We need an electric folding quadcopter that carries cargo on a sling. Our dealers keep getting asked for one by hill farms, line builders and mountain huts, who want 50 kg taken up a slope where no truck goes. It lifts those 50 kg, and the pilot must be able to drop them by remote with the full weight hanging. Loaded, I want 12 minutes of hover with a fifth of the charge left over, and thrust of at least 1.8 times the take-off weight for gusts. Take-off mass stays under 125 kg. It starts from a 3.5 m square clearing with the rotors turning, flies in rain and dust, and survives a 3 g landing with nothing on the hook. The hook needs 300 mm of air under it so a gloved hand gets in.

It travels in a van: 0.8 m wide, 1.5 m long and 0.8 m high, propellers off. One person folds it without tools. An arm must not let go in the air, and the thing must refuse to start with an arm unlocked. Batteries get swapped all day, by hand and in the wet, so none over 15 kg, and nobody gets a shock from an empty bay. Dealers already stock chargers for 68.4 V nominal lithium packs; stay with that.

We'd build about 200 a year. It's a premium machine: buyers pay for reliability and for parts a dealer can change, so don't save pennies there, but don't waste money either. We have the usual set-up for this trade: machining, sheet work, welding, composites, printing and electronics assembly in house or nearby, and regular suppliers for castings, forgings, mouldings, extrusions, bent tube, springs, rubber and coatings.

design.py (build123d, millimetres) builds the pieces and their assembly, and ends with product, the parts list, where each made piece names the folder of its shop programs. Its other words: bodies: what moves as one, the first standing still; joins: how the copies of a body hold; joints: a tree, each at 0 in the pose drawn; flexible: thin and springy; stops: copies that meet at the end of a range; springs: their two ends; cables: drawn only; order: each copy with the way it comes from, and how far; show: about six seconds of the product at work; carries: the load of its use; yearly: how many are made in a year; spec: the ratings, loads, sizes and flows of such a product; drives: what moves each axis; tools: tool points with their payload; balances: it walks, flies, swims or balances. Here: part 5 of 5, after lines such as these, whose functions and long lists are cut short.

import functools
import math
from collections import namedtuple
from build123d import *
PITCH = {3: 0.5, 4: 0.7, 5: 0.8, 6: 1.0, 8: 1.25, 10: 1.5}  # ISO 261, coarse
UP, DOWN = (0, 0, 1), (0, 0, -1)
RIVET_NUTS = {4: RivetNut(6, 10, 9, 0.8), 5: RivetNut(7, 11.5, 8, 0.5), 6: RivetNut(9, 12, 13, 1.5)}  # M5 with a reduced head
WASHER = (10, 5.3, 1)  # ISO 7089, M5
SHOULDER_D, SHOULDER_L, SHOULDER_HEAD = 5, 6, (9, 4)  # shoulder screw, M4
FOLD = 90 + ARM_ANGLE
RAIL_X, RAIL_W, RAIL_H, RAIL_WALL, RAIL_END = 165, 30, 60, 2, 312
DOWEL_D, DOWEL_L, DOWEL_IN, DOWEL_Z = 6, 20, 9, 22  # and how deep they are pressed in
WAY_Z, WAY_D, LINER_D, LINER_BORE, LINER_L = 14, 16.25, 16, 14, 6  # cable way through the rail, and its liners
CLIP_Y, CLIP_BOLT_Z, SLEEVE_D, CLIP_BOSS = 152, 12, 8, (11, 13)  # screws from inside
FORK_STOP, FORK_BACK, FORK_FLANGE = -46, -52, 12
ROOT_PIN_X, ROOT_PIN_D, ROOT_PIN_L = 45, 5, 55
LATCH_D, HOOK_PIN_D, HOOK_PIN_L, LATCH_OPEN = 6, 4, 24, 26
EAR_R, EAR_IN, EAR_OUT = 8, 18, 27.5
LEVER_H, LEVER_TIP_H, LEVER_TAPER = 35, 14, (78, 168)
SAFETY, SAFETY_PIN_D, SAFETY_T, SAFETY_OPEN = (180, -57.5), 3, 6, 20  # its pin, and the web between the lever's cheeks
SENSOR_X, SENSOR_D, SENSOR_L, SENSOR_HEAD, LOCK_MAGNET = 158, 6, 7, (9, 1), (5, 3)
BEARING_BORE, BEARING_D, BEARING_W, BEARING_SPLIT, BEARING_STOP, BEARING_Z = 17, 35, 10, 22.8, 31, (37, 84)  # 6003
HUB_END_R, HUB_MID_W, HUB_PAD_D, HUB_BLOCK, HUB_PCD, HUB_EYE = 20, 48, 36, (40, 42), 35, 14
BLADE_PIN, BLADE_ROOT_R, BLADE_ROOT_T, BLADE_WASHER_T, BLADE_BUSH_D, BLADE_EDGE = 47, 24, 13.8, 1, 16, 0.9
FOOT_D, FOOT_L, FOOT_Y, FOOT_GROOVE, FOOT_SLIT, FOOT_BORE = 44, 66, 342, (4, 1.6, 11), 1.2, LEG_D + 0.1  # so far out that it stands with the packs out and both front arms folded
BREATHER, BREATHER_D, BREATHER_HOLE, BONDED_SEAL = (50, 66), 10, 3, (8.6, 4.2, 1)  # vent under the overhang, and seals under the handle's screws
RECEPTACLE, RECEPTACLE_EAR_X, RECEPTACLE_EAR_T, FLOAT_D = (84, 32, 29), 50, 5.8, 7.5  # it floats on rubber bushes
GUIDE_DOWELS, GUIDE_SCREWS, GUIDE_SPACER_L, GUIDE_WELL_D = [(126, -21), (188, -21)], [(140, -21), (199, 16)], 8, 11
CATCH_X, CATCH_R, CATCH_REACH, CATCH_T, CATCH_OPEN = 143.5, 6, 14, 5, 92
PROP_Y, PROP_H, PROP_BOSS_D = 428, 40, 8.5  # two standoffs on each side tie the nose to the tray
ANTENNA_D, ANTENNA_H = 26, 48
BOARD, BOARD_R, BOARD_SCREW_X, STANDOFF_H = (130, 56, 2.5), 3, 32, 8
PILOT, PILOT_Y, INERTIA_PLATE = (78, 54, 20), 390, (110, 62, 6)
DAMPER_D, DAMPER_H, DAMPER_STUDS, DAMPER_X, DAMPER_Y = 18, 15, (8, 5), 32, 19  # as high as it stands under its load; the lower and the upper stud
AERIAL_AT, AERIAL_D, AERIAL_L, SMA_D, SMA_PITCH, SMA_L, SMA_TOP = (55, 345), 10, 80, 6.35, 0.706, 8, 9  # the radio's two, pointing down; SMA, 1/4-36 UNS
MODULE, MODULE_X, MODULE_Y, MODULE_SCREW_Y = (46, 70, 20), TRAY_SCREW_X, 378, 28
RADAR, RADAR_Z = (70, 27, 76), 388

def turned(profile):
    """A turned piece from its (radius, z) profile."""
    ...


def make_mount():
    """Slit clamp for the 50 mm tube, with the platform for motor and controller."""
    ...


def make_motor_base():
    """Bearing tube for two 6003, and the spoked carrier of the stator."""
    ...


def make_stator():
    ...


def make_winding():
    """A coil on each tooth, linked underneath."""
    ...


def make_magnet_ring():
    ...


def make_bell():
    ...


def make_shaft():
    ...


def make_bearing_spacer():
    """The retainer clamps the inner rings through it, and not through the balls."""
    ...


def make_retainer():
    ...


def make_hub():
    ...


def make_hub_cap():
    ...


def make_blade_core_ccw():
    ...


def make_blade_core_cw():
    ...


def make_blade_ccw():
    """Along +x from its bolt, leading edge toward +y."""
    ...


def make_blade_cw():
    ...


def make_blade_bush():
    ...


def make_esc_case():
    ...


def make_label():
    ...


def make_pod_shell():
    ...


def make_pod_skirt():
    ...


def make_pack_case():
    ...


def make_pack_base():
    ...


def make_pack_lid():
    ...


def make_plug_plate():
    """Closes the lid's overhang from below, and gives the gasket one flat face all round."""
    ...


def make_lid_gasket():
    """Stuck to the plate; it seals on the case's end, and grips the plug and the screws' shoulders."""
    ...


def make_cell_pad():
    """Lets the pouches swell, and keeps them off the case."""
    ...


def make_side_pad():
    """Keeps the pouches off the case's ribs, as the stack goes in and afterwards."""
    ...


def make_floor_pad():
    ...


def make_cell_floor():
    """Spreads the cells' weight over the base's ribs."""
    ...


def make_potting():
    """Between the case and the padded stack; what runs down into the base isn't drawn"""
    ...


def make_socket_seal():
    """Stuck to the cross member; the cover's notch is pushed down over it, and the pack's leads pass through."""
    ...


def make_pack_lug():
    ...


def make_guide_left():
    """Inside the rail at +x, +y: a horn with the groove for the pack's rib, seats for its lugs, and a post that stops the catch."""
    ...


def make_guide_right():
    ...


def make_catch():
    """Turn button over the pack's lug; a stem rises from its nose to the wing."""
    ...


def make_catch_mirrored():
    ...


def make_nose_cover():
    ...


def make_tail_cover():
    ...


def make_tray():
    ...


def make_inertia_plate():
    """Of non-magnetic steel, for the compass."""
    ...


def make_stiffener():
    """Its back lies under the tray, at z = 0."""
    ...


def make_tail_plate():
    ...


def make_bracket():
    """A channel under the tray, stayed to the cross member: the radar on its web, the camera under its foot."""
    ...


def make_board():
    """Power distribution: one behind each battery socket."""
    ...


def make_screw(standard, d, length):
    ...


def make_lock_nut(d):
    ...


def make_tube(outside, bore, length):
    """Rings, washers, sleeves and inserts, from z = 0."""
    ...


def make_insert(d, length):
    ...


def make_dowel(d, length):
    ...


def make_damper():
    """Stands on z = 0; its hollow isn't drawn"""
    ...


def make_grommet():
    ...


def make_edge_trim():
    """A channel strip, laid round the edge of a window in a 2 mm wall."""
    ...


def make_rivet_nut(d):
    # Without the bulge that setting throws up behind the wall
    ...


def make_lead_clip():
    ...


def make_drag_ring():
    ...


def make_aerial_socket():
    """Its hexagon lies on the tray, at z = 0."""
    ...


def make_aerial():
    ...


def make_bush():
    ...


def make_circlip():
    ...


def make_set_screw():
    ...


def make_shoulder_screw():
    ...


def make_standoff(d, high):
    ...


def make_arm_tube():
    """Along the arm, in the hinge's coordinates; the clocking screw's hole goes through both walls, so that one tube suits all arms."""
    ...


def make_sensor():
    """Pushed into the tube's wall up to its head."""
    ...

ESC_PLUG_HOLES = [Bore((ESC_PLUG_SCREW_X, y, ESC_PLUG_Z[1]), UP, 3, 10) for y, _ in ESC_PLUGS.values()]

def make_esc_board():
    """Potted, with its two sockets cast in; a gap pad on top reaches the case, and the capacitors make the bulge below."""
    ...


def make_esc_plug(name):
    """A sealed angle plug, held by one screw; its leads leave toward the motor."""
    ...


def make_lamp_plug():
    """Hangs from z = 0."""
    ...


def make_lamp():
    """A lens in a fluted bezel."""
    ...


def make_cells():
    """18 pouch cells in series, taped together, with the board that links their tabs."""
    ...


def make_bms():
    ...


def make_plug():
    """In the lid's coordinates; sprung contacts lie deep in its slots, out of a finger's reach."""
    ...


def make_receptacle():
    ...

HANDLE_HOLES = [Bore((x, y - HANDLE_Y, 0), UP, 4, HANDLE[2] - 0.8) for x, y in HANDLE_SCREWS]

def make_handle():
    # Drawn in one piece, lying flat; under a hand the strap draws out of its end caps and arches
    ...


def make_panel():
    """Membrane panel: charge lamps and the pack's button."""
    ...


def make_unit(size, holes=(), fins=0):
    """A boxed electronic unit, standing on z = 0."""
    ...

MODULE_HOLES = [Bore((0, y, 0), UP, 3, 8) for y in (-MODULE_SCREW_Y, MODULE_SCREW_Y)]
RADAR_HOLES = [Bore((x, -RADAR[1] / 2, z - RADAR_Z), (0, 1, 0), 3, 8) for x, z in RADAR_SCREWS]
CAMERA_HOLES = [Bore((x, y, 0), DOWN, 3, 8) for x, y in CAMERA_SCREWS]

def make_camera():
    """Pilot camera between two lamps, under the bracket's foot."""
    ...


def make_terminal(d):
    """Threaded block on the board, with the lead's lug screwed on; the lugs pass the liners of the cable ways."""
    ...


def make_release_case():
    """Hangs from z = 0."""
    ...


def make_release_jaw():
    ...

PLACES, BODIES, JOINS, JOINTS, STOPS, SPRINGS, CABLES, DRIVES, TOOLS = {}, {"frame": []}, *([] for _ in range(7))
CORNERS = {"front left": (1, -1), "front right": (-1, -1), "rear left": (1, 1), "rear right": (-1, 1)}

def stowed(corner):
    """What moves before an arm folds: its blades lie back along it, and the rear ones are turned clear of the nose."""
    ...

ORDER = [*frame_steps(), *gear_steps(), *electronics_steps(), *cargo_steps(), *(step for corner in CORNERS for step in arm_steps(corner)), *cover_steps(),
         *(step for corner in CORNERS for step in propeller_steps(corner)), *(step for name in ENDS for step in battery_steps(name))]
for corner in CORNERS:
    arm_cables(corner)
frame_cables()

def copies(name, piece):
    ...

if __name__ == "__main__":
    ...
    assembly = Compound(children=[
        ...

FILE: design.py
        *copies("Motor mount", make_mount()),  # Motor mount
        *copies("Motor base", make_motor_base()),  # Motor base
        *copies("Bell", make_bell()),  # Bell
        *copies("Rotor shaft", make_shaft()),  # Rotor shaft
        *copies("Retainer", make_retainer()),  # Retainer
        *copies("Bearing spacer", make_bearing_spacer()),  # Bearing spacer
        *copies("Hub", make_hub()),  # Hub
        *copies("Hub cap", make_hub_cap()),  # Hub cap
        *copies("Blade core CCW", make_blade_core_ccw()),  # Blade core CCW
        *copies("Blade core CW", make_blade_core_cw()),  # Blade core CW
        *copies("Blade CCW", make_blade_ccw()),  # Blade CCW
        *copies("Blade CW", make_blade_cw()),  # Blade CW
        *copies("Blade bush", make_blade_bush()),  # Blade bush
        *copies("Controller case", make_esc_case()),  # Controller case
        *copies("Rating plate", make_label()),  # Rating plate
        *copies("Pod shell", make_pod_shell()),  # Pod shell
        *copies("Pod skirt", make_pod_skirt()),  # Pod skirt
        *copies("Battery case", make_pack_case()),  # Battery case
        *copies("Battery base", make_pack_base()),  # Battery base
        *copies("Battery lid", make_pack_lid()),  # Battery lid
        *copies("Plug plate", make_plug_plate()),  # Plug plate
        *copies("Lid gasket", make_lid_gasket()),  # Lid gasket
        *copies("Battery lug", make_pack_lug()),  # Battery lug
        *copies("Cell pad", make_cell_pad()),  # Cell pad
        *copies("Side pad", make_side_pad()),  # Side pad
        *copies("Floor pad", make_floor_pad()),  # Floor pad
        *copies("Cell floor", make_cell_floor()),  # Cell floor
        *copies("Socket seal", make_socket_seal()),  # Socket seal
        *copies("Guide left", make_guide_left()),  # Guide left
        *copies("Guide right", make_guide_right()),  # Guide right
        *copies("Catch", make_catch()),  # Catch
        *copies("Catch mirrored", make_catch_mirrored()),  # Catch mirrored
        *copies("Nose cover", make_nose_cover()),  # Nose cover
        *copies("Tail cover", make_tail_cover()),  # Tail cover
        *copies("Tray", make_tray()),  # Tray
        *copies("Tail plate", make_tail_plate()),  # Tail plate
        *copies("Inertia plate", make_inertia_plate()),  # Inertia plate
        *copies("Stiffener", make_stiffener()),  # Stiffener
        *copies("Camera bracket", make_bracket()),  # Camera bracket
        *copies("Power board", make_board()),  # Power board
        *copies("Damper", make_damper()),  # Damper
        *copies("Arm tube", make_arm_tube()),  # Arm tube
        *copies("Stator", make_stator()),  # Stator
        *copies("Winding", make_winding()),  # Winding
        *copies("Magnet ring", make_magnet_ring()),  # Magnet ring
        *copies("Bearing outer ring", make_tube(BEARING_D, BEARING_SPLIT + 0.4, BEARING_W)),  # Bearing outer ring
        *copies("Bearing inner ring", make_tube(BEARING_SPLIT, BEARING_BORE, BEARING_W)),  # Bearing inner ring
        *copies("Speed controller", make_esc_board()),  # Speed controller
        *copies("Phase plug", make_esc_plug("Phase plug")),  # Phase plug
        *copies("Supply plug", make_esc_plug("Supply plug")),  # Supply plug
        *copies("Lamp plug", make_lamp_plug()),  # Lamp plug
        *copies("Position lamp", make_lamp()),  # Position lamp
        *copies("Hinge bush", make_bush()),  # Hinge bush
        *copies("Blade washer", make_tube(HUB_PAD_D, BLADE_BUSH_D + 0.2, BLADE_WASHER_T)),  # Blade washer
        *copies("Crush sleeve", make_tube(SLEEVE_D, 5.3, RAIL_W - RAIL_WALL)),  # Crush sleeve
        *copies("Guide spacer", make_tube(SLEEVE_D, 5.3, GUIDE_SPACER_L)),  # Guide spacer
        *copies("Lock sensor", make_sensor()),  # Lock sensor
        *copies("Lock magnet", make_dowel(*LOCK_MAGNET)),  # Lock magnet
        *copies("Dowel", make_dowel(DOWEL_D, DOWEL_L)),  # Dowel
        *copies("Circlip", make_circlip()),  # Circlip
        *copies("Set screw", make_set_screw()),  # Set screw
        *copies("Lever pin", make_dowel(LATCH_D, 2 * EAR_OUT)),  # Lever pin
        *copies("Hook pin", make_dowel(HOOK_PIN_D, HOOK_PIN_L)),  # Hook pin
        *copies("Safety pin", make_dowel(SAFETY_PIN_D, LEVER_TIP_H)),  # Safety pin
        *copies("Root pin", make_dowel(ROOT_PIN_D, ROOT_PIN_L)),  # Root pin
        *copies("Foot tie", turned([(FOOT_D / 2 - FOOT_GROOVE[1] + r, z) for r, z in ((0, -1.8), (1.2, -1.8), (1.2, 1.8), (0, 1.8))])),  # Foot tie
        *copies("Cell stack", make_cells()),  # Cell stack
        *copies("Potting", make_potting()),  # Potting
        *copies("Breather", make_dowel(BREATHER_D, 0.5)),  # Breather
        *copies("Bonded seal", make_tube(*BONDED_SEAL)),  # Bonded seal
        *copies("Management board", make_bms()),  # Management board
        *copies("Battery plug", make_plug()),  # Battery plug
        *copies("Battery socket", make_receptacle()),  # Battery socket
        *copies("Battery handle", make_handle()),  # Battery handle
        *copies("Charge panel", make_panel()),  # Charge panel
        *copies("Battery terminal", make_terminal(5)),  # Battery terminal
        *copies("Return terminal", make_terminal(4)),  # Return terminal
        *copies("Float bush", make_tube(FLOAT_D, 5, RECEPTACLE_EAR_T)),  # Float bush
        *copies("Edge trim", make_edge_trim()),  # Edge trim
        *copies("Rivet nut", make_rivet_nut(6)),  # Rivet nut
        *copies("Rivet nut M4", make_rivet_nut(4)),  # Rivet nut M4
        *copies("Rivet nut M5", make_rivet_nut(5)),  # Rivet nut M5
        *copies("Lead clip", make_lead_clip()),  # Lead clip
        *copies("Drag ring", make_drag_ring()),  # Drag ring
        *copies("Aerial socket", make_aerial_socket()),  # Aerial socket
        *copies("Link aerial", make_aerial()),  # Link aerial
        *copies("Flight controller", make_unit(PILOT)),  # Flight controller
        *copies("Converter", make_unit(MODULE, MODULE_HOLES, fins=7)),  # Converter
        *copies("Radio", make_unit(MODULE, MODULE_HOLES)),  # Radio
        *copies("Radar", make_unit(RADAR, RADAR_HOLES)),  # Radar
        *copies("Camera", make_camera()),  # Camera
        *copies("Antenna", make_dowel(ANTENNA_D, ANTENNA_H)),  # Antenna
        *copies("Release case", make_release_case()),  # Release case
        *copies("Release jaw", make_release_jaw()),  # Release jaw
        *copies("Short standoff", make_standoff(3, STANDOFF_H)),  # Short standoff
        *copies("Long standoff", make_standoff(4, PROP_H)),  # Long standoff
        *copies("Shoulder screw", make_shoulder_screw()),  # Shoulder screw
        *copies("Wave washer", make_tube(9, 5.3, SHOULDER_L - CATCH_T)),  # Wave washer
        *copies("Short liner", make_tube(LINER_D, LINER_BORE, LINER_L)),  # Short liner
        *copies("Long liner", make_tube(LINER_D, LINER_BORE, LINER_L + FORK_FLANGE)),  # Long liner
        *copies("Grommet", make_grommet()),  # Grommet
        *copies("Insert M4x8", make_insert(4, 8)),  # Insert M4x8
        *copies("Insert M5x8", make_insert(5, 8)),  # Insert M5x8
        *copies("Button screw M3x6", make_screw("ISO7380", 3, 6)),  # Button screw M3x6
        *copies("Button screw M3x8", make_screw("ISO7380", 3, 8)),  # Button screw M3x8
        *copies("Button screw M3x10", make_screw("ISO7380", 3, 10)),  # Button screw M3x10
        *copies("Button screw M4x8", make_screw("ISO7380", 4, 8)),  # Button screw M4x8
        *copies("Button screw M4x10", make_screw("ISO7380", 4, 10)),  # Button screw M4x10
        *copies("Button screw M4x12", make_screw("ISO7380", 4, 12)),  # Button screw M4x12
        *copies("Button screw M5x8", make_screw("ISO7380", 5, 8)),  # Button screw M5x8
        *copies("Button screw M5x35", make_screw("ISO7380", 5, 35)),  # Button screw M5x35
        *copies("Button screw M6x35", make_screw("ISO7380", 6, 35)),  # Button screw M6x35
        *copies("Cap screw M3x12", make_screw("ISO4762", 3, 12)),  # Cap screw M3x12
        *copies("Cap screw M3x35", make_screw("ISO4762", 3, 35)),  # Cap screw M3x35
        *copies("Cap screw M4x8", make_screw("ISO4762", 4, 8)),  # Cap screw M4x8
        *copies("Cap screw M4x12", make_screw("ISO4762", 4, 12)),  # Cap screw M4x12
        *copies("Cap screw M4x20", make_screw("ISO4762", 4, 20)),  # Cap screw M4x20
        *copies("Cap screw M5x12", make_screw("ISO4762", 5, 12)),  # Cap screw M5x12
        *copies("Cap screw M5x20", make_screw("ISO4762", 5, 20)),  # Cap screw M5x20
        *copies("Cap screw M5x25", make_screw("ISO4762", 5, 25)),  # Cap screw M5x25
        *copies("Cap screw M5x40", make_screw("ISO4762", 5, 40)),  # Cap screw M5x40
        *copies("Cap screw M6x20", make_screw("ISO4762", 6, 20)),  # Cap screw M6x20
        *copies("Cap screw M6x40", make_screw("ISO4762", 6, 40)),  # Cap screw M6x40
        *copies("Cap screw M6x55", make_screw("ISO4762", 6, 55)),  # Cap screw M6x55
        *copies("Countersunk screw M6x16", make_screw("ISO10642", 6, 16)),  # Countersunk screw M6x16
        *copies("Countersunk screw M8x40", make_screw("ISO10642", 8, 40)),  # Countersunk screw M8x40
        *copies("Washer M5", make_tube(*WASHER)),  # Washer M5
        *copies("Lock nut M3", make_lock_nut(3)),  # Lock nut M3
        *copies("Lock nut M4", make_lock_nut(4)),  # Lock nut M4
        *copies("Lock nut M5", make_lock_nut(5)),  # Lock nut M5
        *copies("Lock nut M8", make_lock_nut(8)),  # Lock nut M8
        *copies("Tapping screw 2.9x9.5", make_screw("TAPPING", 2.9, 9.5)),  # Tapping screw 2.9x9.5
    ])


def made(folder, material, finish, **more):
    return {"folder": folder, "material": material, "finish": finish, **more}


def unit(name, material, finish, grams, holes=()):
    threads = [{"male": False, "d": h.d, "pitch": PITCH[h.d], "from": list(h.at), "to": list(Vector(h.at) + Vector(h.along) * h.depth)} for h in holes]
    return {"bought": name, "material": material, "finish": finish, "grams": grams, **({"threads": threads} if threads else {})}


def thread(male, d, start, end, pitch=None):
    return {"male": male, "d": d, "pitch": pitch or PITCH[d], "from": [0, 0, start], "to": [0, 0, end]}


BLACK, GRAPHITE, OLIVE, GREY = "#2c2b2d paint", "#403e42 paint", "#858255 plastic", "#727276 plastic"
BLACK_ANODISED, GREY_ANODISED = "#2c2b2d anodised", "#403e42 anodised"
BLACK_PLASTIC, SCREW = "#333235 plastic", "blackened steel"
MOTOR = "frameless outrunner motor 138 x 25, 36 slots, 42 poles, 50 rpm/V, 175 A peak"
CARGO_RELEASE = "electric cargo release actuator 40 to 160 V, 60 W, servo signal, 100 kg, self-locking"


def all_of(part, value):
    return {f"{corner} {part}": value for corner in CORNERS}


product = {
    "name": "Heavy-lift folding cargo quadcopter",
    "yearly": 200,
    "pieces": {
        "Rail": made("rail", "aluminium 6061-T6", GREY_ANODISED),
        "Rail insert": made("rail_insert", "aluminium 6061-T6", "aluminium"),
        "Lead guide": made("lead_guide", "rubber EPDM", "#3a3836 rubber"),
        "Load yoke": made("yoke", "aluminium 5052-H32", BLACK_ANODISED),
        "Cross member": made("cross_member", "aluminium 6061-T6", GREY_ANODISED),
        "Fork left": made("fork_left", "aluminium A356", BLACK),  # comes from the foundry heat-treated to T6
        "Fork right": made("fork_right", "aluminium A356", BLACK),  # comes from the foundry heat-treated to T6
        "Clip": made("clip", "PA6-GF30", BLACK_PLASTIC),
        "Clip pad": made("clip_pad", "rubber EPDM", "#3a3836 rubber"),
        "Arm root": made("root", "aluminium A356", BLACK),  # comes from the foundry heat-treated to T6
        "Hinge pin": made("hinge_pin", "stainless steel 420", SCREW),
        "Lock lever": made("lever", "aluminium A356", BLACK),  # comes from the foundry heat-treated to T6
        "Latch hook": made("hook", "wear steel 450 HB", "zinc steel"),
        "Latch spring": made("latch_spring", "stainless spring steel 301", "stainless steel"),
        "Safety catch": made("safety_catch", "stainless steel 304", BLACK),
        "Safety spring": made("safety_spring", "stainless spring steel 301", "stainless steel"),
        "Leg": made("leg", "aluminium 6061-T6", GRAPHITE),
        "Leg socket": made("leg_socket", "aluminium 6061-T6", BLACK_ANODISED),
        "Brace": made("brace", "aluminium 6061-T6", GRAPHITE),
        "Tee front": made("tee_front", "PA6-GF30", BLACK_PLASTIC),
        "Tee back": made("tee_back", "PA6-GF30", BLACK_PLASTIC),
        "Foot": made("foot", "rubber EPDM", "#3a3836 rubber"),
        "Motor mount": made("mount", "aluminium 6061-T6", BLACK_ANODISED),
        "Motor base": made("motor_base", "aluminium 6061-T6", BLACK_ANODISED),
        "Bell": made("bell", "aluminium 6061-T6", GREY_ANODISED),
        "Rotor shaft": made("shaft", "stainless steel 420", "stainless steel"),
        "Retainer": made("retainer", "stainless steel 303", "stainless steel"),
        "Bearing spacer": made("bearing_spacer", "stainless steel 303", "stainless steel"),
        "Hub": made("hub", "aluminium 7075-T6", GREY_ANODISED),
        "Hub cap": made("hub_cap", "aluminium 7075-T6", GREY_ANODISED),
        "Blade core CCW": made("blade_core_ccw", "PA6-GF30", "#4a4a4b plastic"),
        "Blade core CW": made("blade_core_cw", "PA6-GF30", "#4a4a4b plastic"),
        "Blade CCW": made("blade_ccw", "PA6-GF30", "#4a4a4b plastic"),
        "Blade CW": made("blade_cw", "PA6-GF30", "#4a4a4b plastic"),
        "Blade bush": made("blade_bush", "stainless steel 303", "stainless steel"),
        "Controller case": made("esc_case", "aluminium A356", BLACK),
        "Rating plate": made("label", "aluminium 5052-H32", "#555557 anodised"),

        "Pod shell": made("pod_shell", "PA6-GF30", BLACK_PLASTIC),
        "Pod skirt": made("pod_skirt", "PA6-GF30", BLACK_PLASTIC),
        "Battery case": made("pack_case", "aluminium 6063-T6", "#58575a paint"),
        "Battery base": made("pack_base", "PC-ABS V0", "#58575a plastic"),
        "Battery lid": made("pack_lid", "PC-ABS V0", GREY),
        "Plug plate": made("plug_plate", "PC", GREY),
        "Lid gasket": made("lid_gasket", "foam", "black foam"),  # closed-cell EPDM
        "Battery lug": made("pack_lug", "aluminium 6061-T6", BLACK_ANODISED),
        "Cell pad": made("cell_pad", "foam", "black foam"),
        "Side pad": made("side_pad", "PC", GREY),
        "Floor pad": made("floor_pad", "foam", "black foam"),
        "Cell floor": made("cell_floor", "PC", GREY),
        "Socket seal": made("socket_seal", "foam", "black foam"),  # closed-cell EPDM
        "Guide left": made("guide_left", "acetal (POM)", BLACK_PLASTIC),
        "Guide right": made("guide_right", "acetal (POM)", BLACK_PLASTIC),
        "Catch": made("catch", "aluminium A356", BLACK),
        "Catch mirrored": made("catch_mirrored", "aluminium A356", BLACK),
        "Nose cover": made("nose_cover", "ASA", OLIVE),
        "Tail cover": made("tail_cover", "ASA", OLIVE),
        "Tray": made("tray", "aluminium 5052-H32", BLACK_ANODISED),
        "Tail plate": made("tail_plate", "aluminium 5052-H32", BLACK_ANODISED),
        "Inertia plate": made("inertia_plate", "stainless steel 304", "stainless steel"),
        "Stiffener": made("stiffener", "aluminium 6063-T6", BLACK_ANODISED),
        "Camera bracket": made("bracket", "aluminium 5052-H32", BLACK_ANODISED),
        "Power board": made("board", "FR4", "green"),
        "Damper": {**unit("hollow silicone vibration isolator 18 x 18, two M3 studs, 0.4 N/mm each way", "silicone", "#3d6fb0 rubber", 4),
                   "threads": [thread(True, 3, 0, -DAMPER_STUDS[0]), thread(True, 3, DAMPER_H, DAMPER_H + DAMPER_STUDS[1])]},
        "Arm tube": unit("carbon fibre tube 50 x 46, roll-wrapped, cut and drilled", "carbon fibre", "#4b494e plastic", 355),
        "Stator": unit(MOTOR, "electrical steel", "steel", 820),
        "Winding": unit(MOTOR, "copper", "copper", 560),
        "Magnet ring": unit(MOTOR, "steel and neodymium magnets", GRAPHITE, 470),
        "Bearing outer ring": {"bought": "BEARING 6003"},
        "Bearing inner ring": {"bought": "BEARING 6003"},
        "Speed controller": unit("brushless speed controller 18S, 150 V transistors, 100 A, 200 A peak in the phases, field-oriented, CAN, interlock input, supply and phase sockets, potted, IP67",
                                 "FR4 in epoxy", "#202226 plastic", 165, ESC_PLUG_HOLES),
        "Phase plug": unit("angle plug 3 pole 100 A, 200 A peak, for 8 AWG, keyed, IP67, screw-locked", "PBT", BLACK_PLASTIC, 30),
        "Supply plug": unit("angle plug 2 pole 100 A, 200 A peak, for 10 AWG, with 7 signal contacts and a 2 pole outlet, keyed, IP67, screw-locked", "PBT", BLACK_PLASTIC, 28),
        "Lamp plug": unit("sealed push-in plug 2 pole 1 A, keyed", "PBT", BLACK_PLASTIC, 0.5),
        "Position lamp": unit("LED position lamp 12 V 1 W, 16 mm hole", "PC", "#55555a plastic", 5),
        "Hinge bush": unit("flanged composite bush 12 x 14 x 17, flange 20", "mild steel strip with sintered bronze and PTFE lining", "tin-plated steel", 6.5),
        "Blade washer": unit("PTFE washer 16.2 x 36 x 1", "PTFE", BLACK_PLASTIC, 2),
        "Crush sleeve": unit("aluminium spacer 8 x 5.3 x 28", "aluminium", "aluminium", 2),
        "Guide spacer": unit("aluminium spacer 8 x 5.3 x 8", "aluminium", "aluminium", 0.6),
        "Lock sensor": unit("Hall switch 12 V, 50 mT, potted, for a 6 mm hole, with lead and crimped contacts", "PBT", BLACK_PLASTIC, 2),
        "Lock magnet": {"bought": "MAGNET 5x3"},
        "Dowel": unit("hardened dowel pin 6 m6 x 20, steel, ISO 8734", "hardened steel, 60 HRC", "ground steel", 4.4),
        "Circlip": unit("shaft circlip DIN 471 12 x 1, groove 11.5 x 1.1", "spring steel", SCREW, 0.5),
        "Set screw": {"bought": "ISO4026 M5x16", "finish": SCREW},
        "Lever pin": {"bought": "ISO2338 6x55", "finish": SCREW},
        "Hook pin": {"bought": "ISO2338 4x24"},
        "Safety pin": {"bought": "ISO2338 3x14"},
        "Root pin": {"bought": "ISO2338 5x55"},
        "Foot tie": {**unit("cable tie 3.6 x 200, nylon, 180 N", "PA6", "black plastic", 0.7), "flexible": True},  # without its head
        "Cell stack": unit("lithium polymer pouch cell stack 18S 30 Ah 68.4 V, 240 A, 360 A for 3 s", "lithium polymer cells", "#b9bcc2 plastic", 10150),
        "Potting": unit("two-part polyurethane potting foam, closed-cell, flexible, UL94 V-0, 0.18 g/cm3", "foam", "black foam", 80),
        "Breather": unit("self-adhesive vent 10, microporous membrane on a PET carrier, IP67", "PET", "white plastic", 0.1),
        "Bonded seal": unit("bonded sealing washer M4, 4.2 x 8.6 x 1, stainless steel and NBR", "stainless steel", "stainless steel", 0.3),
        "Management board": unit("battery management board 18S 270 A, 360 A peak, CAN, with protection, thermistor, fuse and anti-spark switch", "FR4", "#1f5a36 plastic", 200),
        "Battery plug": unit("blade battery connector 8 pole 300 A with 4 signal pins, pack half, recessed contacts", "PBT", BLACK_PLASTIC, 110),
        "Battery socket": unit("blade battery connector 8 pole 300 A with 4 signal pins, frame half, finger-safe IP2X, drained", "PBT", BLACK_PLASTIC, 110),
        "Battery handle": unit("case strap handle 226 x 27, spring steel in PVC, sliding in two end caps, rises 30, 25 kg", "PVC on spring steel", "#77767a plastic", 62, HANDLE_HOLES),
        "Charge panel": unit("membrane panel with button and four charge lamps", "PET", "#55555a plastic", 4),
        "Battery terminal": unit("board screw terminal M5 175 A with ring lug", "brass", "tin-plated steel", 12),
        "Return terminal": unit("board screw terminal M4 175 A with ring lug", "brass", "tin-plated steel", 11),
        "Float bush": unit("silicone sleeve 5 x 7.5 x 5.8", "silicone", "#3d6fb0 rubber", 0.2),
        "Edge trim": unit("rubber edge trim for 2 mm sheet, 146 long", "rubber", "black rubber", 2),
        "Rivet nut": {**unit("blind rivet nut M6, flat head, knurled, for a 9 mm hole", "stainless steel", "stainless steel", 4.5), "threads": [thread(False, 6, 4, RIVET_NUTS[6].length)]},
        "Rivet nut M4": {**unit("blind rivet nut M4, flat head, knurled, for a 6 mm hole", "stainless steel", "stainless steel", 1.5), "threads": [thread(False, 4, 1, RIVET_NUTS[4].length)]},
        "Rivet nut M5": {**unit("blind rivet nut M5, reduced head, knurled, for a 7 mm hole", "stainless steel", "stainless steel", 1.8), "threads": [thread(False, 5, 4, RIVET_NUTS[5].length)]},
        "Lead clip": unit("self-adhesive cable clip for 3 to 4 mm, nylon", "PA6", BLACK_PLASTIC, 0.5),
        "Drag ring": unit("O-ring 16.5 x 2.5, EPDM 70", "rubber EPDM", "black rubber", 0.3),
        "Aerial socket": {**unit("SMA bulkhead socket on a coaxial lead", "brass", "brass", 4), "threads": [thread(True, SMA_D, 0, -SMA_L, SMA_PITCH)]},
        "Link aerial": {**unit("dipole antenna 2.4 GHz 10 x 80, SMA", "TPE", BLACK_PLASTIC, 9), "threads": [thread(False, SMA_D, 0, -SMA_L, SMA_PITCH)]},
        "Flight controller": unit("flight controller 12 V 5 W with two supply inputs, inertial sensors, barometer, compass and dual satellite receiver", "aluminium", "#202226 paint", 120),
        "Converter": unit("DC-DC converter 40 to 160 V in, 12 V 5 A out, fused", "aluminium", "aluminium", 95, MODULE_HOLES),
        "Radio": unit("radio and video link air unit 12 V 6 W", "aluminium", "#202226 paint", 75, MODULE_HOLES),
        "Radar": unit("obstacle radar 12 V 3 W, CAN", "PC", BLACK_PLASTIC, 110, RADAR_HOLES),
        "Camera": unit("pilot camera with two lamps, 12 V 8 W", "PC", BLACK_PLASTIC, 85, CAMERA_HOLES),
        "Antenna": unit("helical satellite antenna 26 x 48", "PC", BLACK_PLASTIC, 20),
        "Release case": unit(CARGO_RELEASE, "aluminium", BLACK, 240),
        "Release jaw": unit(CARGO_RELEASE, "stainless steel", "stainless steel", 42),
        "Short standoff": {**unit("male-female hexagon standoff M3 x 8 + 6, 5.5 across flats, brass", "brass", "brass", 1.78), "threads": [thread(True, 3, -0.75, -6), thread(False, 3, STANDOFF_H, STANDOFF_H - 6)]},
        "Long standoff": {**unit("male-female hexagon standoff M4 x 40 + 8, 7 across flats, brass", "brass", "brass", 14.43), "threads": [thread(True, 4, -1.05, -8), thread(False, 4, PROP_H, PROP_H - 8)]},
        "Shoulder screw": {**unit("shoulder screw 5 x 6, M4, 12.9", "alloy steel 12.9", SCREW, 3.4), "threads": [thread(True, 4, -2, -8)]},
        "Wave washer": unit("wave spring washer 5.3 x 9 x 0.25, free height 1.6, 40 N at 1.0", "stainless spring steel", "stainless steel", 0.1),
        "Short liner": unit("nylon sleeve 16 x 14 x 6", "PA6", BLACK_PLASTIC, 0.3),
        "Long liner": unit("nylon sleeve 16 x 14 x 18", "PA6", BLACK_PLASTIC, 0.9),
        "Grommet": unit("rubber grommet 6 x 10 x 2", "rubber", "black rubber", 0.5),
        "Insert M4x8": {"bought": "INSERT M4x8"},
        "Insert M5x8": {"bought": "INSERT M5x8"},
        "Button screw M3x6": {"bought": "ISO7380 M3x6", "finish": SCREW},
        "Button screw M3x8": {"bought": "ISO7380 M3x8", "finish": SCREW},
        "Button screw M3x10": {"bought": "ISO7380 M3x10", "finish": SCREW},
        "Button screw M4x8": {"bought": "ISO7380 M4x8", "finish": SCREW},
        "Button screw M4x10": {"bought": "ISO7380 M4x10", "finish": SCREW},
        "Button screw M4x12": {"bought": "ISO7380 M4x12", "finish": SCREW},
        "Button screw M5x8": {"bought": "ISO7380 M5x8", "finish": SCREW},
        "Button screw M5x35": {"bought": "ISO7380 M5x35", "finish": SCREW},
        "Button screw M6x35": {"bought": "ISO7380 M6x35", "finish": SCREW},
        "Cap screw M3x12": {"bought": "ISO4762 M3x12", "finish": SCREW},
        "Cap screw M3x35": {"bought": "ISO4762 M3x35", "finish": SCREW},
        "Cap screw M4x8": {"bought": "ISO4762 M4x8", "finish": SCREW},
        "Cap screw M4x12": {"bought": "ISO4762 M4x12", "finish": SCREW},
        "Cap screw M4x20": {"bought": "ISO4762 M4x20", "finish": SCREW},
        "Cap screw M5x12": {"bought": "ISO4762 M5x12", "finish": SCREW},
        "Cap screw M5x20": {"bought": "ISO4762 M5x20", "finish": SCREW},
        "Cap screw M5x25": {"bought": "ISO4762 M5x25", "finish": SCREW},
        "Cap screw M5x40": {"bought": "ISO4762 M5x40", "finish": SCREW},
        "Cap screw M6x20": {"bought": "ISO4762 M6x20", "finish": SCREW},
        "Cap screw M6x40": {"bought": "ISO4762 M6x40", "finish": SCREW},
        "Cap screw M6x55": {"bought": "ISO4762 M6x55", "finish": SCREW},
        "Countersunk screw M6x16": {"bought": "ISO10642 M6x16", "finish": SCREW},
        "Countersunk screw M8x40": {"bought": "ISO10642 M8x40", "finish": SCREW},
        "Washer M5": {"bought": "ISO7089 M5"},
        "Lock nut M3": {"bought": "ISO10511 M3", "finish": SCREW},
        "Lock nut M4": {"bought": "ISO10511 M4", "finish": SCREW},
        "Lock nut M5": {"bought": "ISO7040 M5", "finish": SCREW},
        "Lock nut M8": {"bought": "ISO7040 M8", "finish": SCREW},
        "Tapping screw 2.9x9.5": {"bought": "TAPPING 2.9x9.5", "finish": SCREW},
    },
    "bodies": BODIES,
    # Screws that go into metal, the set screws among them, are fitted with medium thread locker; through bolts have lock nuts.
    "joins": JOINS,
    "joints": JOINTS,
    "stops": STOPS,
    "springs": SPRINGS,
    "drives": DRIVES,
    "tools": TOOLS,
    "carries": [{"on": [tool["on"] for tool in TOOLS], "newtons": 490}],
    "balances": True,
    # Main bus, 68.4 V: 195 A in loaded hover, 600 A at full thrust, for 3 s at most. Two 18S packs of 240 A each, 360 A peak, through their management boards
    #   (fuse, anti-spark switch and button: this is the stop), blade connectors, and two 8 AWG leads and two 175 A terminals a pole to one power board each;
    #   two 8 AWG pairs in the rails link the boards. On both sides of a board plus is the upper pair of terminals, M5, and minus the lower, M4.
    #   A pack's switch closes only with both packs seated, and on the ground it opens when the other is drawn: an empty socket is dead, besides being finger-safe.
    #   A 5 kW suppressor on each board clamps surges at 126 V; all on the bus bears 150 V or more, but the 100 V regulator, which has 10 ohms and 22 uF ahead of it.
    # Rotors: each from its own 200 A speed controller in the pod, fed by a 10 AWG pair from 175 A terminals, unfused, with three 8 AWG phase leads; sensorless, no brake.
    #   The pair, the signal cable and the lock sensor's lead end in the supply plug, which also feeds the lamp; the motor's leads end in the phase plug.
    #   Each lifts 275 N at 1800 rpm with 16 N m (49 A from the bus, 84 A in the phases), and 570 N at 2600 rpm with 33 N m (150 A and 173 A).
    #   A controller runs its logic from the bus.
    # 68.4 V, each behind a fuse of its own on the front board: the converter (5 A) and the cargo release (2 A); on both boards the regulator (1 A).
    #   These fuses break 1500 A at 350 V DC, and 68 milliohms ahead of them hold any short to 1150 A.
    # 12 V, 5 A: from the converter to radio, radar, camera and the flight controller's first input.
    # 12 V, 1 A: from the regulator on each board, through a diode and the bus cable, to the flight controller's second input;
    #   and behind a 0.25 A fuse for each arm to its position lamp and lock sensor.
    # Signals: one CAN bus from the flight controller, which also stops the motors on command, over both boards to speed controllers and packs; it doesn't arm on one pack.
    #   The release has a servo signal of its own, behind a resistor. Each lock sensor goes to its arm's controller, which starts only with the hook down on the keeper and the lever home.
    #   Coaxial leads: from each satellite antenna to the flight controller, and from each link aerial to the radio.
    "cables": CABLES,
    "order": ORDER,
    "show": [
        {"move": all_of("rotor", 1440), "seconds": 2.3, "steady": True},
        {"move": {**all_of("rotor", 2160), "cargo release": 80}, "seconds": 1.2, "steady": True},
        {"move": {**{key: value + 2160 * key.endswith("rotor") for corner in CORNERS for key, value in stowed(corner).items() if not key.endswith("latch")}, "cargo release": 0}, "seconds": 1},
        {"move": all_of("latch", LATCH_OPEN), "seconds": 0.3},
        {"move": {"front left arm": FOLD, "front right arm": FOLD, **all_of("safety", 0)}, "seconds": 1.2},
        {"move": {"front left latch": 0, "front right latch": 0}, "seconds": 0.2},
        {"move": {"rear left arm": FOLD, "rear right arm": FOLD}, "seconds": 1.2},
    ],
    "spec": {"grams": 57000, "volts": 68.4, "watts": 13400, "loads": [{"on": "Hub-1", "newtons": 570, "way": list(UP)}]},  # full thrust of a rotor
}
